Subject: Small sprue grippers for our take-out robots

We build robots that reach into an open injection mould, pinch the sprue and carry it out. We need a family of small air-powered grippers for the end of the arm, in three versions, 3,000 of each a year.

The first bolts to our tooling with two M4 screws 16 mm apart. The second goes in a 12 mm round clamp, but should take the same two screws as well. The third is smaller and is held in a 10.5 mm hole in a 6 mm bracket.

The larger two must carry 0.1 kg and the small one 0.03 kg while the arm accelerates at 20 m/s². Sprues are 2 to 7 mm thick and lie in the middle of the jaws. With the hose connector, the larger two must stay within 100 x 45 x 18 mm and 100 g. The small one has 90 x 30 x 12 mm, its fixings excepted, and 50 g.

Each gets one soft tube of 3 mm bore with air at 0.3 to 0.5 MPa, which can reach 0.8 MPa. If the air goes, the gripper must let go. The first version must also tell the robot's 12 to 24 V DC input that a sprue is really held. Closing on nothing must not count.

Our customers run day and night with a pick every ten seconds, about three million a year, in oily air at up to 50 °C. We want two years from a gripper, with new seals fitted at the bench.

This is a mid-priced product: cost matters, but a failed gripper stops a moulding machine. It will be made by a small pneumatics machine shop. They assemble by hand, and can pay for three or four simple forming tools for the whole family, no more.

---

**1. The grip that a moving sprue needs**

Gravity and the arm together give about 30 m/s², so 0.1 kg pulls with 3 N and 0.03 kg with 0.9 N. With a friction of 0.3 on two faces, the jaws must press with 3 / (2 x 0.3) = 5 N, or 1.5 N on the small one. Cams and seals lose force as grease ages, so I aim for 19 N and 5 N at 0.5 MPa.

**2. Air closes, springs open**

One tube and "let go without air" settle this. A spring-closed gripper would hold on when the air fails, and a double-acting one needs a second tube. So each gripper has a single-acting piston with a return spring, and a second spring that pushes the jaws apart.

**3. Jaws that rock on pins**

Parallel jaws would hold all sprues alike. But 19 N at 24 mm is 0.46 N·m, and on a guide 10 mm long that means a couple of about 46 N at its ends, sliding in oil and plastic dust. A jaw that rocks on a 3 mm hardened dowel has one small, greased bearing. At 0.8 MPa it carries about 120 N on 3 x 6 mm, or 7 MPa.

The jaws swing 13, 10 and 12 degrees (plain, shank, threaded). In the middle of the teeth they open to about 10.5 mm with the detector's flap out, 8.6 mm and 8.2 mm. The gap narrows toward the root.

**4. A wedge between the jaw tails**

A toggle would need links and more pins, and its force would change steeply with sprue thickness. Instead the piston's curved nose spreads two cams of 12 mm radius. The nose arc is R40, or R25 on the small frame. They meet at 14 to 21 degrees on the plain version and 19 to 24 on the small one, so grip changes little and the wedge releases.

On a 4.5 mm sprue, an 11 mm piston at 0.5 MPa gives 47.5 N, less about 9 N for return spring and seal.

- Each cam gets 19 / (sin 17° + 0.1 cos 17°) = 49 N.
- At a net lever of 9.5 mm against 23.7 mm, that is 19.6 N at the teeth.
- The opening spring and pivot take about 1 N, which leaves nearly 19 N.

Cam contact pressure is an estimated 1.4 GPa at 0.5 MPa. So pistons are hardened 420 stainless and jaws hardened 42CrMo4. Aluminium jaws would be strong enough in bending, but would wear at the cams.

**5. A cylinder cut straight into the body**

A separate liner would use up the thickness. The M4 holes 16 mm apart limit the large bore: at 11 mm, 0.85 mm of wall is left to the 3.3 mm tapping drill, and at 12 mm it would be 0.35 mm. The pair is therefore only drilled in the middle and threaded 5.5 mm from each face. A third M4 hole on the centre line completes a triangle.

The small body is 10 mm thick with an 8 mm bore, so 1.0 mm of wall remains. Hoop stress at 0.8 MPa is 0.8 x 4 / 1.0 = 3.2 MPa.

The jaw slots open into the cylinder and vent its front, so no rod seal is needed. At full stroke the lip seal stops 0.4 to 0.6 mm short of these openings. The small body also has a 6 mm hole through its face.

**6. Closing the rear without a thread**

A threaded plug needs a larger diameter just where the walls are thinnest. An M9 thread in the small body would leave 0.5 mm, against 0.75 mm round a plain 8.5 mm seat. Instead, plug and shanks have a collar in a plain seat, stop on a cone and are held by two 1.5 mm spring pins. At 0.8 MPa the large pair holds 0.8 x 95 mm² = 76 N. The seat is 0.5 mm wider than the bore, so both seals pass the pin holes untouched.

One closure design serves all three versions: a short plug, a 12 mm shank 14.5 mm long, and an M10 x 1 stud with two nuts. The stud has 15.5 mm of thread for 6 mm of bracket and 6 mm of nuts.

**7. Knowing that a sprue is there**

A switch on the piston would have to tell a 2 mm sprue from empty jaws by about 1.6 mm of travel. I sense the sprue itself. A thin steel flap in one jaw stands 1.6 mm proud at its tip, and a sprue pushes it level. Its heel then comes from 1.5 to 0.4 mm before an inductive sensor that sees 1.2 mm. The opposite jaw has a groove, so empty jaws leave the flap out.

The sensor lies on a seat cut in the jaw, which sets the gap. Its bracket only holds it there.

**8. Tube and cable**

Each port is M5 with a flat seat and takes a barb for the soft tube. The two-wire sensor lies in series with the robot's input. Its cable leaves toward the rear and is tied to the tooling with a slack loop.

**Making 3,000 of each**

- Bodies: milled from 6061-T6, reamed and anodised. The bore is open to the rear, so it is cut from one side.
- Plug and shanks: turned from 6061-T6, cross drilled, anodised.
- Jaws: investment cast, then drilled, hardened, ground and nickel plated. Three wax tools serve four jaws, because the grooved jaw is the large jaw's casting with a sawn groove.
- Pistons: turned in one chucking, hardened and ground.
- Barbs: turned from hexagon brass, nickel plated.
- Flap and bracket: laser cut, since press tools for both would exceed the tool budget. The bracket is then folded.
- Springs: coiled from music wire.
- Bought: dowels, spring pins, NBR lip seals and O-rings, gaskets, nuts, screws, sensor and cable flag.

**Assembly and service**

1. Fit lip seal and return spring to the greased piston and push it in from the rear.
2. Fit the O-ring to the plug or shank, seat it on its cone and press in both spring pins.
3. On the sensor jaw, slide in the flap and press in its two pins.
4. Pass the opening spring through the web, bring in each jaw from its side and press in the dowels.
5. Add the flap spring, then sensor and bracket, and try them on a sample sprue.
6. Run on the nuts, screw in the barb with its gasket and test for leaks.

For new seals, the spring pins come out and are renewed. On the small body they drive through. On the large ones they sit in blind holes and need an extractor.

**Check against the brief**

- Payload at 20 m/s²: met by calculation, 19 N against 5 N and 5 N against 1.5 N. At 0.3 MPa with poor grease I estimate 7.4 N and 1.9 N, so the small one has little in hand. To be tested.
- Sprues of 2 to 7 mm: met, the smallest opening is 8.2 mm in the middle of the teeth.
- Larger two: met, about 80 and 91 mm long, 38 and 32 mm wide at the worst point of the swing, 15 mm thick, against 100 x 45 x 18 mm.
- Small one: met, 81 x 26.4 x 10 mm against 90 x 30 x 12 mm.
- Mass: about 85, 80 and 40 g against 100, 100 and 50 g, 205 g together. Met by estimate, to be weighed.
- Mounts and tube: met for the M4 holes 16 mm apart, the 12 mm shank and the barb, 4.2 mm across for a 3 mm tube. The M10 stud fits its 10.5 mm hole, but tightening its nuts pulls on the spring pins, so a torque limit must be worked out.
- Air up to 0.8 MPa: wall stress is low, 0.8 x 5.5 / 0.85 = 5.2 MPa beside the M4 holes against a yield of about 275 MPa. Leaks to be tested.
- Letting go without air: met by both springs. The return spring gives at least 4 N, and the wedge locks only above a friction of about tan 14° = 0.25. Release with old grease to be tested.
- Sprue signal at 12 to 24 V DC: not shown yet. With the flap out, its heel is only 0.3 mm beyond the sensor's range, which tolerance and hysteresis can use up. So every unit is tried, and the heel must swing further back. The sensor's voltage drop has to be checked at 12 V.
- Two years at three million picks, oily air, 50 °C: to be tested. The return springs are the weak spot, with an estimated fatigue margin of only 2 to 9 %. They need a shorter free length, and so less preload, before release. Dry cams would also cost much of the grip, so a greasing interval must be set.
- Seals changed at the bench: met on the small one. On the larger two, drawing the sunk pins is to be tested. If they stick, the body needs drift holes from the far face.
- Tools: met, three against four at most.
- Price: not costed, to be done before release.

design.py (build123d, millimetres) builds the pieces and their assembly, and ends with product, the parts list, where each made piece names the folder of its shop programs. Its other words: bodies: what moves as one, the first standing still; joins: how the copies of a body hold; joints: a tree, each at 0 in the pose drawn; stops: copies that meet at the end of a range; followers: pushed along until they touch; springs: their two ends; cables: drawn only; order: each copy with the way it comes from, and how far; show: about six seconds of the product at work; stands: false if it is held, hung or bolted down; mounted: what a wall, door or bench holds; part_of: the larger machine; in_place: wound, tied or threaded where it sits; yearly: how many are made in a year; spec: the ratings, loads, sizes and flows of such a product; drives: what moves each axis; tools: tool points with their payload.

FILE: design.py
"""Miniature pneumatic sprue grippers in three versions: plain with sensor, round shank, threaded shank.

Air drives a piston forward, its nose wedges the cams of two jaw tails apart and the toothed tips close; springs open them.
A gripper's own frame: origin in the middle of the rear face, x across, y toward the tips, z through the thickness.
A jaw's own frame: origin on its pivot, closed, x outward. Turned pieces lie along z, which points to the tips.
"""
from math import acos, cos, degrees, pi, radians, sin, sqrt, tan
from types import SimpleNamespace as Sizes

from build123d import *


# ---- common to all versions
EDGE = 0.4  # edge break round the bodies
LEAD_IN = 0.3  # chamfer at holes and ends
PIN_D, PIN_OVER = 3, 0.005  # ISO 8734 dowel, drawn at the middle of m6
PIN_SEAT_D = 2.99  # P7, a light press fit in the cheeks
PIVOT_D = 3.06  # running fit in the jaw, room for the nickel included
SIDE_PLAY = 0.1  # jaw in its slot
CREST_GAP = 0.05  # from the closed teeth to the centre line
PISTON_PLAY = 0.05  # on the diameter
MOUNT_THREAD, MOUNT_PITCH, MOUNT_SINK_D = 4, 0.7, 4.6  # M4 mounting holes
MOUNT_SPACING, MOUNT_Y = 16, 3.5
MOUNT_DEPTH = 5.5  # the rear pair is drilled through and tapped from each face, which spares the wall beside the cylinder
PORT_THREAD, PORT_PITCH, PORT_DRILL = 5, 0.8, 4.2  # M5 air port with a flat seat
PORT_DEPTH, PORT_CORE_DEPTH, PASSAGE_D = 7.2, 9, 2
# Plug and shanks stand with a collar in a plain seat, stop on its cone and are held and clocked by two spring pins.
# The seat is wider than both seals, so they pass the pin holes untouched and the cone leads them into the bore
CAP = Sizes(length=4.8, collar=0.5, play=0.04, gap=0.05, mouth=0.5, cone_y=2.45, cone_angle=30, pin_d=1.5, pin_y=1.7, pin_room=0.3)
NECK = Sizes(y=3, width=1.3, cord=1, gland=0.8)  # static O-ring ahead of the pins
CUP = Sizes(section=1.5, height=2.1, lip=0.1, lip_z=0.3, heel=0.1, hollow=0.8, base=1)  # lip seal of the pistons
CUP_GROOVE_Z, CUP_GROOVE_WIDTH = 0.6, 2.3
RIM_CHAMFER = 0.15  # on the narrow lands of caps and pistons
RETURN = Sizes(play=0.2, base=0.8, seat=0.3)  # the return spring lies in the hollow piston and in a recess of the web
AIR_SINK_D = 5.6  # lets the air under the seated piston
REAM_SHORT, REAM_STOCK = 0.7, 0.2  # the drilled end of the bore

# ---- the two frame sizes
LARGE = Sizes(
    grip=19, payload=0.1,  # newtons at 0.5 MPa on a 4.5 mm sprue in the middle of the teeth, and kilograms
    thick=15, bevel=3, pivot_x=10, pin_length=14,
    bore=11, nose_r=40, return_d=5.2,  # the piston's nose is an arc of that radius
    cap_pin_offset=4.2, cap_pin_length=12,  # upright, in blind holes from the underside
    web=6, slot_r=2.1,  # the web shows as the plain body's tab
    window=15.5, heel_slot=22.5, heel_floor=6.5,  # slot ends behind the pivot, and the floor beside the cylinder
    jaw_thick=6, shoulder=11, neck=-3.7, neck_r=2.5,
    tip=((-3.5, 37.2), 36.4), back=(5.4, -0.5),  # outer corner and inner length of the tip; knuckle of the back
    tail_x=6.1, tail_knee=-12, tail_end=-19.5,
    heel=(3.5, 0.6), cam=Sizes(centre=(7, -8.3), r=12, front=11, rear=36), tail_bevel=2.2,
    teeth=12, tooth_pitch=2, tooth_width=1.6, tooth_depth=0.8, first_tooth=12.6,
    spring=Sizes(wire=0.45, outer=4, coils=18, free=24, fitted=19.4, pocket=4.6, hole=5.2, y=5),
)
SMALL = Sizes(
    grip=5, payload=0.03,
    thick=10, bevel=2.5, pivot_x=7.5, pin_length=10,
    bore=8, nose_r=25, return_d=3.8,
    cap_pin_offset=2.5, cap_pin_length=16,  # across, from side to side
    web=4.6, slot_r=1.6,
    window=12.4, heel_slot=17.5, heel_floor=5,
    jaw_thick=4, shoulder=8.8, neck=-3, neck_r=1.5,
    tip=((-3.2, 29.4), 28.7), back=(4, -1.3),
    tail_x=5.7, tail_knee=-12, tail_end=-14.5,
    heel=(3.4, 1.2), cam=Sizes(centre=(7.7, -4.8), r=12, front=17, rear=38), tail_bevel=1.7,
    teeth=12, tooth_pitch=1.5, tooth_width=1.3, tooth_depth=0.5, first_tooth=10.5,  # shallow serration with sharp crests
    spring=Sizes(wire=0.3, outer=2.4, coils=22, free=19.5, fitted=15, pocket=2.9, hole=3.4, y=4.5),
)
FLANK_ANGLE, STEP_ANGLE = 12, 7  # relief ahead of a tail's cam and behind it
JAW_R = Sizes(tooth=0.5, corner=0.8, heel=1, hollow=1.5, flank=5, back=8)  # corners of the castings

# ---- the three versions: body, swing of each jaw, and place
PLAIN = Sizes(frame=LARGE, width=26, length=41, tab=1, corner=3, pivot_y=31.5, third_y=29, swing=13,
              cap_length=1.5, at=(-53.3, 37.4, 10.5), turn=179.4,
              tip_d=7.1, tip_angle=22, coil=Sizes(wire=0.5, outer=LARGE.return_d, coils=18, free=38.5))  # piston and its spring
SHANK = Sizes(frame=LARGE, width=25, length=39, tab=0, corner=1.2, pivot_y=30, third_y=26, swing=10,
              cap_length=14.5, at=(0.8, 33.9, 10.5), turn=178.7,
              tip_d=8, tip_angle=20.5, coil=Sizes(wire=0.5, outer=LARGE.return_d, coils=16, free=34))
THREADED = Sizes(frame=SMALL, width=20.5, length=33, tab=0, corner=1, pivot_y=25, third_y=None, swing=12,
                 cap_length=18, at=(46.1, 21.4, 10), turn=180.6,
                 tip_d=5.6, tip_angle=25, coil=Sizes(wire=0.4, outer=SMALL.return_d, coils=16, free=24))
FACE_HOLE_D, FACE_HOLE_Y = 6, 22.7  # in the threaded body
PLUG_BOSS_D = 8  # carries the gasket
SHANK_CHAMFER, THREAD_CHAMFER = 0.7, 0.5
SHANK_D = 12  # for a 12 mm clamp
STUD_THREAD, STUD_PITCH = 10, 1  # M10 x 1, for a 10.5 mm hole in a bracket
STUD_COLLAR, STUD_RELIEF, STUD_RELIEF_D = 1.2, 1.3, 8.6
NUT_AF, NUT_THICK, NUT_Y = 14, 3, -6.6

# ---- barb for soft tube of 3 mm bore, and its gasket
BARB = Sizes(af=7, hex=2, length=8, stem=3.2, crest=4.2, pitch=2.2, neck=0.8, land=0.3, root=0.5,
             bore=2, thread=6.3, relief_d=3.8, relief=1.2)
GASKET_D, GASKET_BORE = 7, 4  # captive in the relief behind the thread
GASKET_THICK, GASKET_GAP = 0.6, 0.5

# ---- sensor jaw. Its seat has a frame of its own: x outward from the jaw's back, y along it
SEAT_AT, SEAT_ANGLE = (1, 16.5), 8
SENSOR_STEP = (5.2, 6)  # the back steps in here, to clear the cable
SENSOR_TIP = 36.8
WINDOW = Sizes(start=12.7, end=18, floor=-2)  # the flap's heel comes through here
LUG = Sizes(x=1.2, end=21.7)
SLIT = Sizes(width=1.8, floor=-1, saw_r=16, run_out=4.5)  # for the flap
GROOVE = Sizes(width=2.5, depth=2.2)  # the opposite jaw lets the flap in
HINGE_AT, HINGE_PIN_D = (-6.8, 13.4), 2.5  # ISO 8752 spring pins
STOP_AT, STOP_PIN_D = (-6.4, 34.3), 2
SPRING_PIN_TIGHT = 0.04
FLAP = Sizes(thick=1.5, root=11.2, tip=36.7, proud=4,  # proud: degrees by which its edge stands out of the teeth
             heel=(13.2, 17), gap=0.4,  # its heel, and the gap to the sensor's eye, with a sprue in the jaws; it is 1.5 without one
             swing=4.5, play=0.25, slot_play=0.4, ends=(-5.1, 21.4), back=-4.9)
FLAP_SPRING = Sizes(wire=0.25, outer=2.4, coils=5, free=6.5, hole=2.6, y=6.3)
BRACKET = Sizes(thick=1, radius=1, inner=-5.5, crease=2.1, outer=6.1, slope=25, bottom=-4, flange=12.7, length=19.4,
                corner=1.5, lamp_d=3, lamp_y=6.9)
BRACKET_SCREW = Sizes(d=2.5, pitch=0.45, length=6, head_d=5, head=2.1, hole=2.7, at=(-2.7, 2.8))
BRACKET_SETTING = 0.4  # the screw stands in a slot, so that the sensor comes to lie on its milled seat, which clocks it and sets its gap
SENSOR = Sizes(rear=-0.8, head=1.8, width=6, z=-1, length=20.5, step=12.2, bevel=1.5, screw_y=10, tapped=3.7, cable_x=2.8)
# The shielded sensor senses only straight ahead of its round eye, which looks into the window, level with the lug's top.
# The nearest steel of the jaw is 1.6 from its rim and 3.2 ahead of it
EYE = Sizes(d=3, x=LUG.x, y=15.1, reach=1.2)
SENSOR_SCREW = Sizes(d=1.6, pitch=0.35, length=4, head_d=3, hole=1.8)  # ISO 7046, flush in the bracket
CABLE_D, LEAD_D, WIRE_D = 3, 1.3, 0.6
FLAG = Sizes(at=(-36.4, 31.3, CABLE_D / 2), turn=-44, thick=0.2, sleeve=(-3, 4),
             outline=((-3, 0), (-3, -2), (3.7, -9), (8.2, -9.9), (10.5, -4.8), (4.8, -2.6), (4, 0)))
COIL = [(-73, 14, 8), (-73, 23, 6.5), (-71.5, 32, 4.6),
        (-64.5, 40), (-54, 41), (-41, 38.5), (-29.5, 29.5), (-26.5, 17), (-30, 6), (-40, -5.5), (-54, -10.5), (-66, -7),
        (-74.5, 2), (-77.3, 13), (-74.5, 25), (-66, 35), (-54, 38), (-40, 34.3), (-33.5, 28.5), (-29.5, 17), (-32.5, 7),
        (-42, -3), (-54, -7.5), (-64.5, -4), (-71.5, 3.5), (-74.2, 13), (-71, 24), (-64, 31.5), (-54, 34.5),
        (-39.5, 28.5), (-32.7, 19), (-34.5, 8.5), (-43, 0.5), (-56, -1.5)]
LEADS = {"blue": [(-56, -0.8, 1.5), (-67, -2.3, 3.8), (-73.5, -1, 4), (-80.5, 2.8, 4), (-87, 8.8, 4)],
         "brown": [(-56, -2.2, 1.5), (-67, -3.7, 3.8), (-75, -2.2, 4), (-83, 1.5, 4), (-89, 5.6, 4)]}


def turned(point, angle):
    """A point turned about the origin."""
    x, y = point
    return x * cos(radians(angle)) - y * sin(radians(angle)), x * sin(radians(angle)) + y * cos(radians(angle))


def on_seat(x, y):
    """A point of the sensor's seat in the jaw's frame."""
    dx, dy = turned((x, y), SEAT_ANGLE)
    return SEAT_AT[0] + dx, SEAT_AT[1] + dy


def both_faces(places, thick):
    """The two mouths of each through hole."""
    return [Location((x, y, side * thick / 2), (0, 90 - 90 * side, 0)) for x, y in places for side in (1, -1)]


def nose_centre(g):
    """(r, z) of the centre of the piston's nose arc, with z from the tip."""
    r, angle = g.frame.nose_r, radians(g.tip_angle)
    return g.tip_d / 2 - r * cos(angle), -r * sin(angle)


def piston_tip(g, opening):
    """Where the piston's tip stands when the jaws are open by so many degrees: the arcs of nose and cam touch."""
    f, (r, z) = g.frame, nose_centre(g)
    x, y = turned(f.cam.centre, -opening)
    return g.pivot_y + y - sqrt((f.nose_r + f.cam.r) ** 2 - (f.pivot_x + x - r) ** 2) - z


for g in (PLAIN, SHANK, THREADED):
    g.piston_length = round(piston_tip(g, g.swing) - CAP.length, 2)  # the cap is the piston's rear stop
    g.floor = round(piston_tip(g, 0), 2)  # and this its front stop, where the lip seal is still short of the jaw windows
    g.stroke = round(g.floor - CAP.length - g.piston_length, 2)
    g.return_length = g.stroke + g.piston_length - RETURN.base + RETURN.seat
    g.place = Pos(g.at) * Rot(0, 0, g.turn)


# ---- bodies
def body_outline(g):
    """The plan of a body, anticlockwise from the rear."""
    x, end = g.width / 2, g.length + g.tab
    half = [(x, 0), (x, g.length - g.corner), (x - g.corner - g.tab, end)]
    return half + [(-a, b) for a, b in reversed(half)]


def body_slots(g):
    """Floor and rear end of the two steps of a jaw slot."""
    f = g.frame
    return [(f.heel_floor, g.pivot_y - f.heel_slot), (f.web / 2, g.pivot_y - f.window)]


def mounting_holes(g):
    return [(MOUNT_SPACING / 2, MOUNT_Y), (-MOUNT_SPACING / 2, MOUNT_Y), (0, g.third_y)] if g.third_y else []


def pivot_holes(g):
    return [(g.frame.pivot_x, g.pivot_y), (-g.frame.pivot_x, g.pivot_y)]


def seat_d(f):
    return f.bore + CAP.collar


def cone_y(f, d):
    """Where the seat's cone has that diameter."""
    return CAP.cone_y + (seat_d(f) - d) / 2 / tan(radians(CAP.cone_angle))


def pocket_d(f):
    return f.return_d + RETURN.play


def cap_pin_axes(f):
    """The middle of each of the cap's pins; z points to the face that it goes in from."""
    if f is LARGE:
        return [Location((side * f.cap_pin_offset, CAP.pin_y, 0), (180, 0, 0)) for side in (1, -1)]
    return [Location((0, CAP.pin_y, side * f.cap_pin_offset), (0, 90, 0)) for side in (1, -1)]


def cap_pin_depth(g):
    f = g.frame
    return (f.thick + f.cap_pin_length) / 2 + CAP.pin_room if f is LARGE else g.width / 2


def gripper_body(g):
    f, top = g.frame, g.frame.thick / 2
    end, bevel_y, over = g.length + g.tab, g.length - f.bevel, 5
    with BuildPart() as part:
        with BuildSketch():
            Polygon(*body_outline(g))
        extrude(amount=top, both=True)
        chamfer([e for e in part.edges().filter_by(Plane.XY) if e.center().Y < bevel_y], EDGE)
        with BuildSketch(Plane.YZ):  # bevels of the nose
            Polygon((bevel_y, top), (end, top - f.bevel - g.tab), (end, top))
            mirror(about=Plane.XZ)
        extrude(amount=g.width, both=True, mode=Mode.SUBTRACT)
        for side in (1, -1):
            for floor, start in body_slots(g):  # jaw slots, with the web between them
                with BuildSketch(Plane.YZ.offset(side * floor)):
                    with Locations((start, 0)):
                        RectangleRounded(end + over - start, f.jaw_thick + SIDE_PLAY, f.slot_r, align=(Align.MIN, Align.CENTER))
                extrude(amount=side * g.width, mode=Mode.SUBTRACT)
            with BuildSketch(Plane.YZ.offset(side * g.width / 2)):  # lead-in for the jaw
                with Locations((body_slots(g)[0][1] - LEAD_IN, 0)):
                    RectangleRounded(end + over, f.jaw_thick + SIDE_PLAY + 2 * LEAD_IN, f.slot_r + LEAD_IN, align=(Align.MIN, Align.CENTER))
            extrude(amount=-side * 2 * LEAD_IN, taper=45, mode=Mode.SUBTRACT)
            if g.tab:  # the web stands out as a tab
                with Locations((side * (f.web + g.width) / 2, g.length + over / 2)):
                    Box(g.width, over, f.thick, mode=Mode.SUBTRACT)
        with BuildSketch(Plane.YZ):  # way of the opening spring, with room for it to bow
            with Locations((g.pivot_y + f.spring.y, 0)):
                Circle(f.spring.hole / 2)
        extrude(amount=f.web, both=True, mode=Mode.SUBTRACT)
        with BuildSketch():  # seat of the cap, cylinder and recess for the return spring
            seat, bore, drilled, recess = seat_d(f) / 2, f.bore / 2, (f.bore - REAM_STOCK) / 2, pocket_d(f) / 2
            Polygon((0, 0), (seat + CAP.mouth * tan(radians(CAP.cone_angle)), 0), (seat, CAP.mouth), (seat, CAP.cone_y), (bore, cone_y(f, f.bore)),
                    (bore, g.floor - REAM_SHORT), (drilled, g.floor - REAM_SHORT), (drilled, g.floor),
                    (recess, g.floor), (recess, g.floor + RETURN.seat), (0, g.floor + RETURN.seat))
        revolve(axis=Axis.Y, mode=Mode.SUBTRACT)
        mouths = [axis * Pos(0, 0, top) for axis in cap_pin_axes(f)] if f is LARGE else [
            axis * Rot(turn, 0, 0) * Pos(0, 0, g.width / 2) for axis in cap_pin_axes(f) for turn in (0, 180)]
        with Locations(*mouths):  # for the cap's pins
            CounterSinkHole(CAP.pin_d / 2, CAP.pin_d / 2 + LEAD_IN, depth=cap_pin_depth(g), counter_sink_angle=90)
        holes = [(pivot_holes(g), PIN_SEAT_D, PIN_D + 2 * LEAD_IN, top)]
        if g.third_y:
            *pair, third = mounting_holes(g)
            holes += [(pair, MOUNT_THREAD, MOUNT_SINK_D, MOUNT_DEPTH), ([third], MOUNT_THREAD, MOUNT_SINK_D, top)]
            with Locations(*pair):
                Hole((MOUNT_THREAD - MOUNT_PITCH) / 2)
        else:
            holes += [([(0, FACE_HOLE_Y)], FACE_HOLE_D, FACE_HOLE_D + LEAD_IN, top)]
        for places, d, sink, depth in holes:
            with Locations(*both_faces(places, f.thick)):
                CounterSinkHole(d / 2, sink / 2, depth=depth, counter_sink_angle=90)
    return part.part


def make_plain_body():
    return gripper_body(PLAIN)


def make_shank_body():
    return gripper_body(SHANK)


def make_threaded_body():
    return gripper_body(THREADED)


# ---- plug and shanks: each shuts the cylinder and carries the air port. The body's rear face lies at z = 0
ALONG_Y = Rot(-90, 0, 0)


def neck_d(f):
    return f.bore - 2 * NECK.gland


def spigot_profile(f):
    """(r, z) from the shoulder over collar, cone and the O-ring's groove to the end."""
    collar, neck, land, front = (seat_d(f) - CAP.play) / 2, neck_d(f) / 2, (f.bore - PISTON_PLAY) / 2, NECK.y + NECK.width
    return [(collar, -CAP.gap), (collar, cone_y(f, 2 * collar)), (land, cone_y(f, 2 * land)), (land, NECK.y), (neck, NECK.y), (neck, front),
            (land, front), (land, CAP.length - RIM_CHAMFER), (land - RIM_CHAMFER, CAP.length)]


def cap_pin_holes(f):
    return [ALONG_Y.inverse() * axis for axis in cap_pin_axes(f)]


def cap(g, outside, port):
    """outside: (r, z) from the port's face to the shoulder; port: (r, z) from the air sink back to the thread."""
    rear = -g.cap_length
    with BuildPart() as part:
        with BuildSketch(Plane.XZ):
            Polygon((PORT_THREAD / 2 + LEAD_IN / 2, rear), *outside, *spigot_profile(g.frame), (AIR_SINK_D / 2, CAP.length),
                    *port, (PORT_THREAD / 2, rear + LEAD_IN / 2))
        revolve(axis=Axis.Z)
        with Locations(*cap_pin_holes(g.frame)):
            Hole(CAP.pin_d / 2)
    return part.part


def shank(g, d, relief=()):
    rear, c, core, passage = -g.cap_length, SHANK_CHAMFER, PORT_DRILL / 2, PASSAGE_D / 2
    return cap(g, [(d / 2 - c, rear), (d / 2, rear + c), *relief, (d / 2, -CAP.gap)],
               [(passage, CAP.length - AIR_SINK_D / 2 + passage), (passage, rear + PORT_CORE_DEPTH + (core - passage) * tan(radians(20))),
                (core, rear + PORT_CORE_DEPTH), (core, rear + PORT_DEPTH), (PORT_THREAD / 2, rear + PORT_DEPTH)])


def make_round_shank():
    return shank(SHANK, SHANK_D)


def make_threaded_shank():
    r, root, end = STUD_THREAD / 2, STUD_RELIEF_D / 2, -STUD_COLLAR - STUD_RELIEF
    return shank(THREADED, STUD_THREAD, [(r, end), (root, end), (root, -STUD_COLLAR), (r, -STUD_COLLAR)])


def make_plug():
    rear, r, port = -PLAIN.cap_length, PLUG_BOSS_D / 2, PORT_THREAD / 2
    return cap(PLAIN, [(r - LEAD_IN, rear), (r, rear + LEAD_IN), (r, -CAP.gap)], [(port, CAP.length - AIR_SINK_D / 2 + port)])


# ---- barb: the seat of its hexagon lies at z = 0
def barb_profile():
    """(r, z) of the stem with its two barbs, from the tip to the hexagon."""
    b, stem, top = BARB, BARB.stem / 2, BARB.crest / 2
    first, second = b.pitch - b.length, 2 * b.pitch - b.length
    return [(stem - 0.2, -b.length), (top, first - b.land), (top, first), (stem, first), (stem, first + b.neck), (top, second - b.land),
            (top, second), (stem, second), (stem, -b.hex - b.root), (stem + b.root, -b.hex)]


def make_barb():
    b, r, corner = BARB, PORT_THREAD / 2, BARB.af / 2 + 0.6
    with BuildPart() as part:
        with BuildSketch(Plane.XZ):
            Polygon((b.bore / 2, -b.length), *barb_profile(), (b.af / 2, -b.hex), (corner, -b.hex + 0.6 * tan(radians(30))), (corner, 0),
                    (b.relief_d / 2, 0), (b.relief_d / 2, b.relief), (r, b.relief), (r, b.thread - THREAD_CHAMFER), (r - THREAD_CHAMFER, b.thread), (b.bore / 2, b.thread))
        revolve(axis=Axis.Z)
        with BuildSketch():
            RegularPolygon(b.af / 2, 6, major_radius=False)
        extrude(amount=b.length, both=True, mode=Mode.INTERSECT)
    return part.part


# ---- pistons
def piston_d(f):
    return f.bore - PISTON_PLAY


def piston_nose(g, steps=2):
    """(r, z) at even steps along the nose's arc, from the full diameter to the tip."""
    f, (r, z) = g.frame, nose_centre(g)
    start, end = acos((piston_d(f) / 2 - r) / f.nose_r), radians(g.tip_angle)
    angles = [start + (end - start) * k / steps for k in range(steps + 1)]
    return [(r + f.nose_r * cos(a), g.piston_length + z + f.nose_r * sin(a)) for a in angles]


def groove_d(f):
    return f.bore - 2 * CUP.section


def piston(g):
    f, nose = g.frame, piston_nose(g)
    r, z0, z1 = piston_d(f) / 2, CUP_GROOVE_Z, CUP_GROOVE_Z + CUP_GROOVE_WIDTH
    with BuildPart() as part:
        with BuildSketch(Plane.XZ):
            with BuildLine():
                Polyline(nose[-1], (0, g.piston_length), (0, 0), (r - RIM_CHAMFER, 0), (r, RIM_CHAMFER), (r, z0),
                         (groove_d(f) / 2, z0), (groove_d(f) / 2, z1), (r, z1), nose[0])
                ThreePointArc(*nose)
            make_face()
        revolve(axis=Axis.Z)
        with Locations((0, 0, g.piston_length)):
            Hole(pocket_d(f) / 2, g.piston_length - RETURN.base)
    return part.part


def make_plain_piston():
    return piston(PLAIN)


def make_large_piston():
    return piston(SHANK)


def make_small_piston():
    return piston(THREADED)


# ---- jaws
def crest(f):
    return CREST_GAP - f.pivot_x


def mid_teeth(f):
    return (f.shoulder + f.tip[1]) / 2


def tooth_places(f):
    return [f.first_tooth + k * f.tooth_pitch for k in range(f.teeth)]


def on_cam(f, angle, out=0.0):
    """The point of a tail's cam, or so far outside it, that faces inward and by that angle to the rear."""
    dx, dy = turned((f.cam.r + out, 0), angle)
    return f.cam.centre[0] - dx, f.cam.centre[1] - dy


def jaw_corners(f, sensor=False):
    """(x, y, radius) anticlockwise from the rear end of the cam round to its front end, without the teeth."""
    (x0, y0), (x1, y1), c = on_cam(f, f.cam.front), on_cam(f, f.cam.rear), JAW_R
    heel = [(x1, y1, 0), (f.heel[1], y1 + (f.heel[1] - x1) * tan(radians(STEP_ANGLE)), c.hollow),
            (f.heel[0], f.tail_end, c.heel), (f.tail_x, f.tail_end, c.heel)]
    throat = [(crest(f), f.shoulder, c.tooth), (f.neck, f.shoulder, f.neck_r),
              (f.neck, y0 + (f.neck - x0) / tan(radians(FLANK_ANGLE)), c.flank), (x0, y0, 0)]
    if not sensor:
        return [*heel, (f.tail_x, f.tail_knee, c.back), (*f.back, c.back), (*f.tip[0], c.corner), (crest(f), f.tip[1], c.tooth), *throat]
    step_y = (SENSOR_STEP[1] - SEAT_AT[1]) / cos(radians(SEAT_ANGLE))
    seat = [(0, step_y, c.heel), (0, WINDOW.start, c.tooth), (WINDOW.floor, WINDOW.start, c.corner), (WINDOW.floor, WINDOW.end, c.corner),
            (LUG.x, WINDOW.end, c.heel), (LUG.x, LUG.end, c.heel)]
    return [*heel, (f.tail_x, f.tail_knee / 2, c.back), (*SENSOR_STEP, c.corner),
            *[(*on_seat(a, b), radius) for a, b, radius in seat], (crest(f), SENSOR_TIP, c.tooth), *throat]


def pocket_plane(g):
    """The floor of the opening spring's pocket. It is square to the spring at half swing, so the spring bows alike each way."""
    f, half = g.frame, g.swing / 2
    x = (f.spring.fitted + f.spring.outer * tan(radians(half))) / 2 - f.pivot_x
    return Plane((*turned((x, f.spring.y), g.swing), 0), z_dir=(*turned((-1, 0), half), 0))


def tail_bevels(f):
    """What is taken off both flanks behind the cam, to clear the round corners of the slot"""
    top, over = f.jaw_thick / 2, 0.6
    with BuildPart() as part:
        with BuildSketch(Plane(Pos(*on_cam(f, f.cam.rear)) * Rot(0, 0, STEP_ANGLE) * Plane.YZ.location)):
            Polygon((-over, top - f.tail_bevel - over), (f.tail_bevel + over, top + over), (-over, top + over))
            mirror(about=Plane.XZ)
        extrude(amount=f.heel[1] - on_cam(f, f.cam.rear)[0] - over, both=True)
    return part.part


def jaw_blank(f, sensor=False, stock=0.0):
    """A jaw's outline with its teeth, as cast; stock lies on both flanks."""
    corners, bevels = jaw_corners(f, sensor), tail_bevels(f)
    with BuildPart() as part:
        with BuildSketch():
            with BuildLine():
                FilletPolyline(*[c[:2] for c in corners], radius=[c[2] for c in corners[1:-1]])
                RadiusArc(corners[0][:2], corners[-1][:2], f.cam.r)
            make_face()
            with Locations(*[(crest(f), y) for y in tooth_places(f)]):
                Polygon((0, -f.tooth_width / 2), (f.tooth_depth, 0), (0, f.tooth_width / 2), (-f.tooth_depth, 0), mode=Mode.SUBTRACT)
        extrude(amount=f.jaw_thick / 2 + stock, both=True)
        add(bevels, mode=Mode.SUBTRACT)
    return part.part


def jaw(g, sensor=False):
    f = g.frame
    with BuildPart() as part:
        add(jaw_blank(f, sensor))
        with Locations(*both_faces([(0, 0)], f.jaw_thick)):
            CounterSinkHole(PIVOT_D / 2, PIN_D / 2 + LEAD_IN, depth=f.jaw_thick / 2, counter_sink_angle=90)
        with BuildSketch(pocket_plane(g)):  # spring pocket
            Circle(f.spring.pocket / 2)
        extrude(amount=f.jaw_thick, mode=Mode.SUBTRACT)
    return part.part


def make_large_jaw():
    return jaw(SHANK)


def make_small_jaw():
    return jaw(THREADED)


def make_grooved_jaw():
    blank = jaw(PLAIN)
    with BuildPart() as part:
        add(blank)
        with Locations((crest(LARGE), LARGE.shoulder - 1)):  # groove for the flap
            Box(2 * GROOVE.depth, LARGE.tip[1], GROOVE.width, align=(Align.CENTER, Align.MIN, Align.CENTER), mode=Mode.SUBTRACT)
    return part.part


SEAT = Pos(*SEAT_AT) * Rot(0, 0, SEAT_ANGLE)


def detector_holes():
    return [(HINGE_AT, HINGE_PIN_D), (STOP_AT, STOP_PIN_D), (on_seat(*BRACKET_SCREW.at), BRACKET_SCREW.d)]


def make_sensor_jaw():
    blank, seat = jaw(PLAIN, sensor=True), Plane(SEAT)
    with BuildPart() as part:
        add(blank)
        with BuildSketch(seat):  # slit for the flap, as a slitting saw leaves it
            with Locations((SLIT.floor - SLIT.saw_r, SLIT.run_out + LUG.end)):
                SlotCenterToCenter(2 * LUG.end, 2 * SLIT.saw_r, rotation=90)
        extrude(amount=SLIT.width / 2, both=True, mode=Mode.SUBTRACT)
        with BuildSketch(Plane(SEAT * Plane.YZ.location)):  # guide of the flap spring
            with Locations((FLAP_SPRING.y, 0)):
                Circle(FLAP_SPRING.hole / 2)
        extrude(amount=FLAP.back - 0.5, mode=Mode.SUBTRACT)
        for place, d in detector_holes():
            with Locations(*both_faces([place], LARGE.jaw_thick)):
                CounterSinkHole(d / 2, (d + LEAD_IN) / 2, depth=LARGE.jaw_thick / 2, counter_sink_angle=90)
    return part.part


# ---- sprue detector
def flap_slot():
    """The two ends of the slot round the stop pin, which holds the flap against its spring."""
    arm = (STOP_AT[0] - HINGE_AT[0], STOP_AT[1] - HINGE_AT[1])
    slack = degrees(FLAP.slot_play / 2 / Vector(arm).length)
    return turned(arm, slack), turned(arm, FLAP.swing)


def flap_corners():
    """(x, y, radius) about the hinge, with the flap out. A sprue presses its edge level with the crests; a little further its back meets the slit's floor."""
    def seen(point, pressed=0):
        return turned((point[0] - HINGE_AT[0], point[1] - HINGE_AT[1]), pressed)
    (start, end), heel = FLAP.heel, EYE.x - FLAP.gap
    root = seen(on_seat(FLAP.back, start + (heel - FLAP.back) * tan(radians(FLAP.proud))))
    return [(*seen((crest(LARGE), FLAP.tip), FLAP.proud), 1), (*seen((crest(LARGE), FLAP.root), FLAP.proud), 1),
            (*seen(on_seat(FLAP.back, FLAP.ends[0])), 2), (*root, 0.8),
            (*seen(on_seat(heel, start), FLAP.proud), 0.3), (*seen(on_seat(heel, end), FLAP.proud), 0.3),
            (*seen(on_seat(SLIT.floor, end), FLAP.swing), 0.6), (*seen(on_seat(SLIT.floor, FLAP.ends[1]), FLAP.swing), 1)]


def make_flap():
    corners = flap_corners()
    with BuildPart() as part:
        with BuildSketch():
            with BuildLine():
                FilletPolyline(*[c[:2] for c in corners], radius=[c[2] for c in corners], close=True)
            make_face()
            Circle((HINGE_PIN_D + FLAP.play) / 2, mode=Mode.SUBTRACT)
            a, b = map(Vector, flap_slot())
            SlotCenterPoint((a + b) / 2, b, STOP_PIN_D + SPRING_PIN_TIGHT + FLAP.slot_play, mode=Mode.SUBTRACT)
        extrude(amount=FLAP.thick / 2, both=True)
    return part.part


def bracket_corners():
    """(x, z) of the bracket's inner face: flange, crease, corner, lower edge."""
    b, top = BRACKET, LARGE.jaw_thick / 2
    crease, web = b.crease - b.thick * tan(radians(b.slope / 2)), b.outer - b.thick
    return [(b.inner, top), (crease, top), (web, top - (web - crease) * tan(radians(b.slope))), (web, b.bottom)]


def make_bracket():
    b, (flange, crease, corner, edge) = BRACKET, bracket_corners()
    outer = [(b.outer, b.bottom), (b.outer, corner[1] + b.thick * tan(radians(45 - b.slope / 2))), (b.crease, crease[1] + b.thick), (b.inner, flange[1] + b.thick)]
    with BuildPart() as part:
        with BuildSketch(Plane.XZ) as section:
            Polygon(flange, crease, corner, edge, *outer)
            for points, r in (((crease, corner), b.radius), (outer[1:3], b.radius + b.thick)):
                fillet([section.vertices().sort_by_distance(p)[0] for p in points], r)
        extrude(amount=-b.length)
        lean = Plane((crease[0], b.flange, crease[1]), x_dir=(0, 1, 0), z_dir=(-cos(radians(b.slope)), 0, sin(radians(b.slope))))
        with BuildSketch(lean.offset(-b.radius * tan(radians(b.slope / 2)))):  # the flange ends short of the window
            Rectangle(b.length, b.length, align=(Align.MIN, Align.CENTER))
        extrude(amount=b.length, mode=Mode.SUBTRACT)
        fillet(part.edges().filter_by(Axis.Z).group_by(Axis.X)[0], b.corner)
        fillet(part.edges().filter_by(Axis.X).group_by(Axis.Z)[0], b.corner)
        with BuildSketch(Plane.XY.offset(flange[1])):
            with Locations(BRACKET_SCREW.at):
                SlotCenterToCenter(2 * BRACKET_SETTING, BRACKET_SCREW.hole)
        extrude(amount=b.thick, mode=Mode.SUBTRACT)
        with Locations(Location((b.crease, b.lamp_y, flange[1] + b.thick), (0, b.slope / 2, 0))):  # shows the sensor's lamp
            Hole(b.lamp_d / 2, 2 * b.thick)
        with Locations(Plane((b.outer, SENSOR.screw_y, SENSOR.z), z_dir=(1, 0, 0))):
            CounterSinkHole(SENSOR_SCREW.hole / 2, SENSOR_SCREW.head_d / 2, depth=b.thick, counter_sink_angle=90)
    return part.part


def make_sensor():
    s, base = SENSOR, BRACKET.outer - BRACKET.thick
    with BuildPart() as part:
        with BuildSketch(Plane.XY.offset(s.z)):
            Polygon((0, s.rear), (base, s.rear), (base, s.length), (s.head, s.length), (s.head, s.step), (0, s.step))
        extrude(amount=s.width / 2, both=True)
        chamfer(part.edges().filter_by(Axis.Y).group_by(Axis.X)[-1], s.bevel)
        with BuildSketch(Plane.YZ.offset(EYE.x)):  # the eye
            with Locations((EYE.y, 0)):
                Circle(EYE.d / 2)
        extrude(amount=s.head - EYE.x)
        with Locations(Plane((base, s.screw_y, s.z), z_dir=(1, 0, 0))):  # threaded insert
            Hole(SENSOR_SCREW.d / 2, s.tapped)
    return part.part


def make_flag():
    with BuildPart() as part:
        with BuildSketch(Plane.YZ.offset(FLAG.sleeve[0])):
            Circle(CABLE_D / 2 + FLAG.thick)
            Circle(CABLE_D / 2, mode=Mode.SUBTRACT)
        extrude(amount=FLAG.sleeve[1] - FLAG.sleeve[0])
        with BuildSketch(Plane.XY.offset(CABLE_D / 2 - FLAG.thick / 4)):
            Polygon(*FLAG.outline)
        extrude(amount=FLAG.thick)
    return part.part


# ---- springs, drawn as tubes of their fitted length
def coil(spring, length):
    with BuildPart() as part:
        with BuildSketch():
            Circle(spring.outer / 2)
            Circle(spring.outer / 2 - spring.wire, mode=Mode.SUBTRACT)
        extrude(amount=length)
    return part.part


def make_large_opening_spring():
    return coil(LARGE.spring, LARGE.spring.fitted)


def make_small_opening_spring():
    return coil(SMALL.spring, SMALL.spring.fitted)


def make_plain_return_spring():
    return coil(PLAIN.coil, PLAIN.return_length)


def make_shank_return_spring():
    return coil(SHANK.coil, SHANK.return_length)


def make_small_return_spring():
    return coil(THREADED.coil, THREADED.return_length)


def make_flap_spring():
    return coil(FLAP_SPRING, -FLAP.back)


# ---- standard parts
def o_ring(f):
    """Drawn stretched into its groove, with the cord free."""
    with BuildPart() as part:
        Torus((neck_d(f) + NECK.cord) / 2, NECK.cord / 2)
    return part.part


def u_cup(f):
    """Drawn free. The lips face the air, so they trail when the piston goes in."""
    c, middle = CUP, (f.bore - CUP.section) / 2
    half = [(c.hollow / 4, c.height - c.base), (c.hollow / 2, 0), (c.section / 2 - c.lip, 0), (c.section / 2 + c.lip, c.lip_z), (c.section / 2 - c.heel, c.height)]
    with BuildPart() as part:
        with BuildSketch(Plane.XZ):
            Polygon(*[(middle + r, z) for r, z in half], *[(middle - r, z) for r, z in reversed(half)])
        revolve(axis=Axis.Z)
    return part.part


def dowel(length):
    with BuildPart() as part:
        Cylinder((PIN_D + PIN_OVER) / 2, length, align=(Align.CENTER, Align.CENTER, Align.MIN))
        chamfer(part.edges().filter_by(GeomType.CIRCLE), LEAD_IN)
    return part.part


def spring_pin(d, length):
    with BuildPart() as part:
        Cylinder((d + SPRING_PIN_TIGHT) / 2, length)
        chamfer(part.edges().filter_by(GeomType.CIRCLE), d / 10)
        Hole(0.3 * d)
    return part.part


def make_gasket():
    with BuildPart() as part:
        Cylinder(GASKET_D / 2, GASKET_THICK)
        Hole(GASKET_BORE / 2)
    return part.part


def make_nut():
    r, corner, c = STUD_THREAD / 2, NUT_AF / 2 + 1.2, 1.2 * tan(radians(30))
    with BuildPart() as part:
        with BuildSketch(Plane.XZ):
            Polygon((r, 0), (NUT_AF / 2, 0), (corner, c), (corner, NUT_THICK - c), (NUT_AF / 2, NUT_THICK), (r, NUT_THICK))
        revolve(axis=Axis.Z)
        with BuildSketch():
            RegularPolygon(NUT_AF / 2, 6, major_radius=False)
        extrude(amount=NUT_THICK, mode=Mode.INTERSECT)
    return part.part


def make_bracket_screw():
    s = BRACKET_SCREW
    with BuildPart() as part:
        Cylinder(s.head_d / 2, s.head, align=(Align.CENTER, Align.CENTER, Align.MIN))
        fillet(part.edges().sort_by(Axis.Z)[-1], 0.55 * s.head)
        Cylinder(s.d / 2, s.length, align=(Align.CENTER, Align.CENTER, Align.MAX))
        chamfer(part.edges().sort_by(Axis.Z)[0], LEAD_IN)
        with Locations((0, 0, s.head)):  # cross recess
            for angle in (30, 120):
                Box(s.d, s.d / 4, s.head, rotation=(0, 0, angle), mode=Mode.SUBTRACT)
    return part.part


def make_sensor_screw():
    s, r = SENSOR_SCREW, SENSOR_SCREW.d / 2
    with BuildPart() as part:
        with BuildSketch(Plane.XZ):
            Polygon((0, 0), (s.head_d / 2, 0), (r, r - s.head_d / 2), (r, r / 4 - s.length), (0.75 * r, -s.length), (0, -s.length))
        revolve(axis=Axis.Z)
        for angle in (0, 90):  # cross recess
            Box(s.d, s.d / 4, s.d / 2, rotation=(0, 0, angle), mode=Mode.SUBTRACT)
    return part.part


# ---- places
def on_axis(g, y):
    """A turned piece on a gripper's centre line."""
    return g.place * Pos(0, y, 0) * ALONG_Y


def on_pivot(g, side):
    """An open jaw; side 1 is the one on the gripper's +x."""
    return g.place * Rot(0, 90 - 90 * side, 0) * Pos(g.frame.pivot_x, g.pivot_y) * Rot(0, 0, -g.swing)


def pins(g):
    return [g.place * Pos(x, y, -g.frame.pin_length / 2) for x, y in pivot_holes(g)]


def across(g):
    """The opening spring."""
    return g.place * Pos(-g.frame.spring.fitted / 2, g.pivot_y + g.frame.spring.y) * Rot(0, 90, 0)


def neck_seal(g):
    return on_axis(g, NECK.y + NECK.width / 2)


def cap_pins(g):
    return [g.place * axis for axis in cap_pin_axes(g.frame)]


def piston_seal(g):
    return on_axis(g, CAP.length + CUP_GROOVE_Z + CUP_GROOVE_WIDTH - CUP.height)


def return_spring(g):
    return on_axis(g, g.floor + RETURN.seat - g.return_length)

VERSIONS = (PLAIN, SHANK, THREADED)
SENSOR_JAW = on_pivot(PLAIN, 1)
ON_SEAT = SENSOR_JAW * SEAT
ON_FLAP_SPRING = ON_SEAT * Pos(FLAP.back, FLAP_SPRING.y) * Rot(0, 90, 0)

if __name__ == "__main__":
    large_jaw, small_jaw, barb = make_large_jaw(), make_small_jaw(), make_barb()
    large_pin, small_pin, gasket, nut = dowel(LARGE.pin_length), dowel(SMALL.pin_length), make_gasket(), make_nut()
    large_seal, large_neck_seal = u_cup(LARGE), o_ring(LARGE)
    large_cap_pin, small_cap_pin = spring_pin(CAP.pin_d, LARGE.cap_pin_length), spring_pin(CAP.pin_d, SMALL.cap_pin_length)
    large_spring = make_large_opening_spring()
    assembly = Compound(children=[
        PLAIN.place * make_plain_body(),  # Plain body-1
        SHANK.place * make_shank_body(),  # Shank body-1
        THREADED.place * make_threaded_body(),  # Threaded body-1
        on_axis(PLAIN, 0) * make_plug(),  # Plug-1
        on_axis(SHANK, 0) * make_round_shank(),  # Round shank-1
        on_axis(THREADED, 0) * make_threaded_shank(),  # Threaded shank-1
        *[neck_seal(g) * large_neck_seal for g in (PLAIN, SHANK)],  # Large neck seal
        neck_seal(THREADED) * o_ring(SMALL),  # Small neck seal-1
        *[place * large_cap_pin for g in (PLAIN, SHANK) for place in cap_pins(g)],  # Large cap pin
        *[place * small_cap_pin for place in cap_pins(THREADED)],  # Small cap pin
        *[on_axis(g, -g.cap_length - GASKET_GAP / 2) * gasket for g in VERSIONS],  # Gasket
        *[on_axis(g, -g.cap_length - GASKET_GAP) * Rot(0, 0, 30) * barb for g in VERSIONS],  # Barb
        *[on_axis(THREADED, NUT_Y - k * NUT_THICK) * nut for k in (1, 2)],  # Nut
        on_axis(PLAIN, CAP.length) * make_plain_piston(),  # Plain piston-1
        on_axis(SHANK, CAP.length) * make_large_piston(),  # Large piston-1
        on_axis(THREADED, CAP.length) * make_small_piston(),  # Small piston-1
        *[piston_seal(g) * large_seal for g in (PLAIN, SHANK)],  # Large piston seal
        piston_seal(THREADED) * u_cup(SMALL),  # Small piston seal-1
        return_spring(PLAIN) * make_plain_return_spring(),  # Plain return spring-1
        return_spring(SHANK) * make_shank_return_spring(),  # Shank return spring-1
        return_spring(THREADED) * make_small_return_spring(),  # Small return spring-1
        *[across(g) * large_spring for g in (PLAIN, SHANK)],  # Large opening spring
        across(THREADED) * make_small_opening_spring(),  # Small opening spring-1
        *[place * large_pin for g in (PLAIN, SHANK) for place in pins(g)],  # Large pivot pin
        *[place * small_pin for place in pins(THREADED)],  # Small pivot pin
        SENSOR_JAW * make_sensor_jaw(),  # Sensor jaw-1
        on_pivot(PLAIN, -1) * make_grooved_jaw(),  # Grooved jaw-1
        *[on_pivot(SHANK, side) * large_jaw for side in (1, -1)],  # Large jaw
        *[on_pivot(THREADED, side) * small_jaw for side in (1, -1)],  # Small jaw
        SENSOR_JAW * Pos(*HINGE_AT) * make_flap(),  # Flap-1
        SENSOR_JAW * Pos(*HINGE_AT) * spring_pin(HINGE_PIN_D, LARGE.jaw_thick),  # Hinge pin-1
        SENSOR_JAW * Pos(*STOP_AT) * spring_pin(STOP_PIN_D, LARGE.jaw_thick),  # Stop pin-1
        ON_FLAP_SPRING * make_flap_spring(),  # Flap spring-1
        ON_SEAT * make_bracket(),  # Bracket-1
        ON_SEAT * make_sensor(),  # Sensor-1
        ON_SEAT * Pos(BRACKET.outer, SENSOR.screw_y, SENSOR.z) * Rot(0, 90, 0) * make_sensor_screw(),  # Sensor screw-1
        ON_SEAT * Pos(*BRACKET_SCREW.at, LARGE.jaw_thick / 2 + BRACKET.thick) * make_bracket_screw(),  # Bracket screw-1
        Pos(FLAG.at) * Rot(0, 0, FLAG.turn) * make_flag(),  # Cable flag-1
    ])


# ---- the product
def point(place, x=0, y=0, z=0):
    return [round(v, 3) for v in (place * Pos(x, y, z)).position]


def way(place, x=0, y=0, z=0):
    return [round(v, 5) for v in (place * Pos(x, y, z)).position - place.position]


def thread(male, d, pitch, start, end):
    return {"male": male, "d": d, "pitch": pitch, "from": list(start), "to": list(end)}


def made(folder, material, finish, *threads):
    return {"folder": folder, "material": material, "finish": finish, **({"threads": list(threads)} if threads else {})}


def cap_piece(folder, g, finish, *more):
    return made(folder, ALUMINIUM, finish, thread(False, PORT_THREAD, PORT_PITCH, (0, 0, -g.cap_length), (0, 0, min(PORT_DEPTH - g.cap_length, CAP.length))), *more)


def run(body, points):
    points = [Vector(*p, CABLE_D / 2) if len(p) == 2 else Vector(*p) for p in points]
    ways = [(points[min(k + 1, len(points) - 1)] - points[max(k - 1, 0)]).normalized() for k in range(len(points))]
    return [[body, list(p), [round(v, 3) for v in w]] for p, w in zip(points, ways)]


ALUMINIUM, JAW_STEEL = "aluminium 6061-T6", "alloy steel 42CrMo4"
SILVER, GOLD, PALE_GOLD = "#dcdcd6 anodised aluminium", "#c9bd88 anodised aluminium", "#ece4c4 anodised aluminium"
SATIN_NICKEL, BRIGHT_NICKEL = "#ecece8 nickel", "#f2f0e8 nickel"
WORKING_BAR, PEAK_BAR, PISTON_SPEED = 5, 8, 100
for g, name, copies in (
        (PLAIN, "plain", ("Plain body-1", "Plug-1", "Large neck seal-1", ("Large cap pin-1", "Large cap pin-2"), "Plain piston-1", "Large piston seal-1",
                          "Plain return spring-1", "Large opening spring-1", ("Sensor jaw-1", "Grooved jaw-1"),
                          ("Large pivot pin-1", "Large pivot pin-2"), "Gasket-1", "Barb-1")),
        (SHANK, "shank", ("Shank body-1", "Round shank-1", "Large neck seal-2", ("Large cap pin-3", "Large cap pin-4"), "Large piston-1", "Large piston seal-2",
                          "Shank return spring-1", "Large opening spring-2", ("Large jaw-1", "Large jaw-2"),
                          ("Large pivot pin-3", "Large pivot pin-4"), "Gasket-2", "Barb-2")),
        (THREADED, "threaded", ("Threaded body-1", "Threaded shank-1", "Small neck seal-1", ("Small cap pin-1", "Small cap pin-2"), "Small piston-1", "Small piston seal-1",
                                "Small return spring-1", "Small opening spring-1", ("Small jaw-1", "Small jaw-2"),
                                ("Small pivot pin-1", "Small pivot pin-2"), "Gasket-3", "Barb-3"))):
    g.body, g.cap, g.neck_seal, g.cap_pins, g.piston, g.seal, g.return_spring, g.spring, g.jaws, g.pins, g.gasket, g.barb = copies
    g.name, g.slide, g.hinges = name, f"{name} piston", (f"{name} left jaw", f"{name} right jaw")
    g.newtons_a_bar = 0.1 * pi * (g.frame.bore / 2) ** 2


def cylinder_steps(g):
    rear, front = way(g.place, y=-1), way(g.place, y=1)
    return [{"group": g.slide, "steps": [{"put": [g.piston]}, {"put": [g.seal], "from": front, "travel": 20},
                                         {"put": [g.return_spring], "from": front, "travel": 20}]},
            {"put": [f"@{g.slide}"], "from": rear, "travel": 35},
            {"group": f"{g.name} cap", "steps": [{"put": [g.cap]}, {"put": [g.neck_seal], "from": front, "travel": 10}]},
            {"put": [f"@{g.name} cap"], "from": rear, "travel": 15},
            {"put": list(g.cap_pins), "from": way(cap_pins(g)[0], z=1), "travel": 20}]


def jaw_steps(g, left):
    return [{"put": [g.spring], "from": way(g.place, x=1), "travel": (g.width + g.frame.spring.fitted) / 2 + 1},
            {"put": [left], "from": way(g.place, x=1), "travel": 20},
            {"put": [g.jaws[1]], "from": way(g.place, x=-1), "travel": 20},
            {"put": list(g.pins), "from": [0, 0, 1], "travel": 20}]


def port_steps(g):
    return [{"group": f"{g.name} barb", "steps": [{"put": [g.barb]}, {"put": [g.gasket], "from": way(g.place, y=1), "travel": 10}]},
            {"put": [f"@{g.name} barb"], "from": way(g.place, y=-1), "travel": 15}]


def strokes(part):
    return {g.slide: part * g.stroke for g in VERSIONS}


product = {
    "name": "Miniature pneumatic sprue grippers: plain with sensor, round shank, threaded shank",
    "yearly": 3000,  # of each version
    "part_of": "sprue take-out robot",
    "stands": False,
    "mounted": [PLAIN.body, SHANK.body, "Nut-1", "Nut-2"],
    "pieces": {
        "Plain body": made("plain_body", ALUMINIUM, SILVER),
        "Shank body": made("shank_body", ALUMINIUM, GOLD),
        "Threaded body": made("threaded_body", ALUMINIUM, PALE_GOLD),
        "Plug": cap_piece("plug", PLAIN, SILVER),
        "Round shank": cap_piece("round_shank", SHANK, GOLD),
        "Threaded shank": cap_piece("threaded_shank", THREADED, GOLD, thread(True, STUD_THREAD, STUD_PITCH, (0, 0, -THREADED.cap_length), (0, 0, -STUD_COLLAR - STUD_RELIEF))),
        "Barb": made("barb", "brass C360", BRIGHT_NICKEL, thread(True, PORT_THREAD, PORT_PITCH, (0, 0, BARB.relief), (0, 0, BARB.thread))),
        "Plain piston": made("plain_piston", "stainless steel 420", "stainless steel"),
        "Large piston": made("large_piston", "stainless steel 420", "stainless steel"),
        "Small piston": made("small_piston", "stainless steel 420", "stainless steel"),
        "Large jaw": made("large_jaw", JAW_STEEL, SATIN_NICKEL),
        "Small jaw": made("small_jaw", JAW_STEEL, SATIN_NICKEL),
        "Grooved jaw": made("grooved_jaw", JAW_STEEL, SATIN_NICKEL),
        "Sensor jaw": made("sensor_jaw", JAW_STEEL, SATIN_NICKEL),
        "Flap": made("flap", "stainless steel 430", "stainless steel"),
        "Bracket": made("bracket", "stainless steel 304", "#e2e2e0 stainless steel"),
        "Large opening spring": made("large_opening_spring", "spring steel", "spring steel"),
        "Small opening spring": made("small_opening_spring", "spring steel", "spring steel"),
        "Plain return spring": made("plain_return_spring", "spring steel", "spring steel"),
        "Shank return spring": made("shank_return_spring", "spring steel", "spring steel"),
        "Small return spring": made("small_return_spring", "spring steel", "spring steel"),
        "Flap spring": made("flap_spring", "spring steel", "spring steel"),
        "Large pivot pin": {"bought": "hardened dowel pin ISO 8734 3 x 14", "material": "bearing steel 100Cr6", "finish": "steel", "grams": 0.77},
        "Small pivot pin": {"bought": "hardened dowel pin ISO 8734 3 x 10", "material": "bearing steel 100Cr6", "finish": "steel", "grams": 0.55},
        "Large piston seal": {"bought": "pneumatic U-cup lip seal 8 x 11 x 2.1, NBR", "material": "rubber NBR", "finish": "black rubber", "grams": 0.09},
        "Small piston seal": {"bought": "pneumatic U-cup lip seal 5 x 8 x 2.1, NBR", "material": "rubber NBR", "finish": "black rubber", "grams": 0.06},
        "Large neck seal": {"bought": "ORING 9x1", "material": "rubber NBR"},
        "Small neck seal": {"bought": "ORING 6x1", "material": "rubber NBR"},
        "Gasket": {"bought": "captive sealing washer 4 x 7 x 0.6 for M5 fittings, NBR", "material": "rubber NBR", "finish": "black rubber", "grams": 0.02},
        "Nut": {"bought": "thin lock nut M10 x 1, 14 across flats, 3 thick", "material": "steel", "finish": "#b9cde6 zinc steel", "grams": 2.1,
                "threads": [thread(False, STUD_THREAD, STUD_PITCH, (0, 0, 0), (0, 0, NUT_THICK))]},
        "Large cap pin": {"bought": "spring pin ISO 8752 1.5 x 12", "material": "spring steel", "finish": "blackened steel", "grams": 0.1},
        "Small cap pin": {"bought": "spring pin ISO 8752 1.5 x 16", "material": "spring steel", "finish": "blackened steel", "grams": 0.14},
        "Hinge pin": {"bought": "spring pin ISO 8752 2.5 x 6", "material": "spring steel", "finish": "blackened steel", "grams": 0.15},
        "Stop pin": {"bought": "spring pin ISO 8752 2 x 6", "material": "spring steel", "finish": "blackened steel", "grams": 0.1},
        "Bracket screw": {"bought": "ISO7045 M2.5x6", "finish": "nickel"},
        "Sensor screw": {"bought": "countersunk screw ISO 7046 M1.6 x 4", "material": "stainless steel 304", "finish": "stainless steel", "grams": 0.07,
                         "threads": [thread(True, SENSOR_SCREW.d, SENSOR_SCREW.pitch, (0, 0, -BRACKET.thick), (0, 0, -SENSOR_SCREW.length))]},
        "Sensor": {"bought": "shielded inductive proximity sensor 6 x 5.1 x 21.3, DC 2-wire 12-24 V 50 mA, short-circuit proof, "
                             f"senses {EYE.reach} mm ahead of its {EYE.d} mm eye, with lamp, brass M1.6 insert and lead",
                   "material": "PBT", "finish": "#10164a plastic", "grams": 1.5,
                   "threads": [thread(False, SENSOR_SCREW.d, SENSOR_SCREW.pitch, *[(BRACKET.outer - BRACKET.thick - depth, SENSOR.screw_y, SENSOR.z)
                                                                                   for depth in (0, SENSOR.tapped)])]},
        "Cable flag": {"bought": "self-adhesive cable flag label", "material": "PVC", "finish": "#f2e92c plastic", "grams": 0.05},
    },
    "bodies": {
        "frame": [g.body for g in VERSIONS],
        **{g.slide: [g.piston, g.seal] for g in VERSIONS},
        **{hinge: [copy] for g in VERSIONS for hinge, copy in zip(g.hinges, g.jaws)},
        PLAIN.hinges[0]: ["Sensor jaw-1", "Hinge pin-1", "Stop pin-1", "Bracket-1", "Sensor-1", "Sensor screw-1", "Bracket screw-1"],
        "flap": ["Flap-1"],
    },
    "joins": [*[[pin, g.body, "press"] for g in VERSIONS for pin in g.pins],
              *[[pin, other, "press"] for g in VERSIONS for pin in g.cap_pins for other in (g.body, g.cap)],
              ["Hinge pin-1", "Sensor jaw-1", "press"], ["Stop pin-1", "Sensor jaw-1", "press"]],
    # Bores, seals, noses, cams and pivots are greased at assembly with a lithium grease with PTFE that suits NBR; the side slots take more
    "joints": [
        *[{"name": g.slide, "type": "slide", "on": "frame", "moves": g.slide, "at": point(g.place, y=CAP.length), "axis": way(g.place, y=1),
           "range": [0, g.stroke]} for g in VERSIONS],
        *[{"name": hinge, "type": "hinge", "on": "frame", "moves": hinge, "at": point(on_pivot(g, side)), "axis": [0, 0, side],
           "range": [0, g.swing]} for g in VERSIONS for hinge, side in zip(g.hinges, (1, -1))],
        {"name": "flap", "type": "hinge", "on": PLAIN.hinges[0], "moves": "flap", "at": point(SENSOR_JAW, *HINGE_AT), "axis": [0, 0, -1],
         "range": [0, FLAP.swing]},
    ],
    "followers": [{"joint": hinge, "between": [copy, g.piston], "toward": -1} for g in VERSIONS for hinge, copy in zip(g.hinges, g.jaws)],
    "stops": [*[{"joint": g.slide, "at": at, "between": [g.piston, other]} for g in VERSIONS for at, other in ((0, g.cap), (g.stroke, g.body))],
              *[{"joint": "flap", "at": at, "between": ["Flap-1", other]} for at, other in ((0, "Stop pin-1"), (FLAP.swing, "Sensor jaw-1"))]],
    "springs": [
        *[{"copy": g.spring, "from": [g.hinges[1], point(across(g))], "to": [g.hinges[0], point(across(g), z=g.frame.spring.fitted)]} for g in VERSIONS],
        *[{"copy": g.return_spring, "from": [g.slide, point(return_spring(g))], "to": ["frame", point(return_spring(g), z=g.return_length)]}
          for g in VERSIONS],
        {"copy": "Flap spring-1", "from": ["flap", point(ON_FLAP_SPRING)], "to": [PLAIN.hinges[0], point(ON_FLAP_SPRING, z=-FLAP.back)]},
    ],
    "drives": [{"joint": g.slide, "by": [g.body, g.piston], "rated": round(WORKING_BAR * g.newtons_a_bar), "peak": round(PEAK_BAR * g.newtons_a_bar),
                "speed": PISTON_SPEED} for g in VERSIONS],
    "tools": [{"on": g.jaws[1], "at": point(on_pivot(g, -1), crest(g.frame), mid_teeth(g.frame)),
               "payload_kg": g.frame.payload} for g in VERSIONS],
    # Air: 0.3 to 0.5 MPa (0.8 at most) from the robot's 3/2 valves, one tube to each barb; venting opens the jaws, so the robot's stop drops the sprue.
    # Supply: 12 to 24 V DC from the robot, 50 mA at most. The two-wire sensor lies in series with the robot's sprue input:
    # brown to the input, which limits the current, blue to 0 V, both in the black cable. There is no other electric part.
    "cables": [
        {"d": CABLE_D, "finish": "black rubber",
         "through": [[PLAIN.hinges[0], point(ON_SEAT, SENSOR.cable_x, SENSOR.rear, SENSOR.z), way(ON_SEAT, y=-1)], *run("frame", COIL)]},
        *[{"d": LEAD_D, "finish": colour, "through": run("frame", LEADS[lead])[:-1]} for lead, colour in (("blue", "#2aa0f0 plastic"), ("brown", "#c98a5e plastic"))],
        *[{"d": WIRE_D, "finish": "tin", "through": run("frame", points)[-2:]} for points in LEADS.values()],
    ],
    "order": [
        {"put": [g.body for g in VERSIONS]},
        *[step for g in VERSIONS for step in cylinder_steps(g)],
        {"group": "detector jaw", "steps": [
            {"put": ["Sensor jaw-1"]},
            {"put": ["Flap-1"], "from": way(ON_SEAT, x=-1), "travel": 15},
            {"put": ["Hinge pin-1", "Stop pin-1"], "from": [0, 0, 1], "travel": 10}]},
        *jaw_steps(PLAIN, "@detector jaw"),
        {"put": ["Flap spring-1"], "from": way(ON_SEAT, x=1), "travel": 10},
        {"group": "sensor kit", "steps": [
            {"put": ["Bracket-1"]},
            {"put": ["Sensor-1"], "from": way(ON_SEAT, x=-1), "travel": 15},
            {"put": ["Sensor screw-1"], "from": way(ON_SEAT, x=1), "travel": 15}]},
        {"put": ["@sensor kit"], "from": way(ON_SEAT, x=1), "travel": 15},
        {"put": ["Bracket screw-1"], "from": [0, 0, 1], "travel": 12},
        *jaw_steps(SHANK, SHANK.jaws[0]),
        *jaw_steps(THREADED, THREADED.jaws[0]),
        *[{"put": [copy], "from": way(THREADED.place, y=-1), "travel": 20} for copy in ("Nut-1", "Nut-2")],
        *[step for g in VERSIONS for step in port_steps(g)],
        {"put": ["Cable flag-1"], "in_place": "wound"},
    ],
    "show": [
        {"move": {PLAIN.slide: 0.5 * PLAIN.stroke, "flap": FLAP.proud}, "seconds": 0.9},
        {"move": {PLAIN.slide: 0, "flap": 0}, "seconds": 0.7},
        {"move": {SHANK.slide: SHANK.stroke}, "seconds": 0.7},
        {"move": {THREADED.slide: THREADED.stroke}, "seconds": 0.7},
        {"move": strokes(0), "seconds": 0.8},
        {"move": strokes(1), "seconds": 1.2},
        {"move": strokes(0), "seconds": 1},
    ],
    "spec": {
        "grams": 205,
        "volts": 24,
        "mates": [["Plain body-1", "holes 16"], ["Shank body-1", "holes 16"], ["Threaded shank-1", "M10x1"]],
        "work": [{"drive": g.slide, "by": "fluid", "out": g.hinges[1], "travel": g.swing, "newtons": g.frame.grip * mid_teeth(g.frame),
                  "rated": round(WORKING_BAR * g.newtons_a_bar)} for g in VERSIONS],
        "loads": [*[{"in": g.body, "bar": PEAK_BAR} for g in VERSIONS],
                  *[{"on": g.jaws[1], "newtons": g.frame.grip * PEAK_BAR / WORKING_BAR, "way": way(on_pivot(g, -1), x=1),
                     "at": point(on_pivot(g, -1), crest(g.frame), mid_teeth(g.frame))} for g in VERSIONS]],
        "flows": [{"of": "air", "bar": PEAK_BAR, "in": point(g.place, y=0.5 - g.cap_length - GASKET_GAP - BARB.length),
                   "out": point(g.place, y=CAP.length - LEAD_IN), "bore": 1.5} for g in VERSIONS],
    },
}
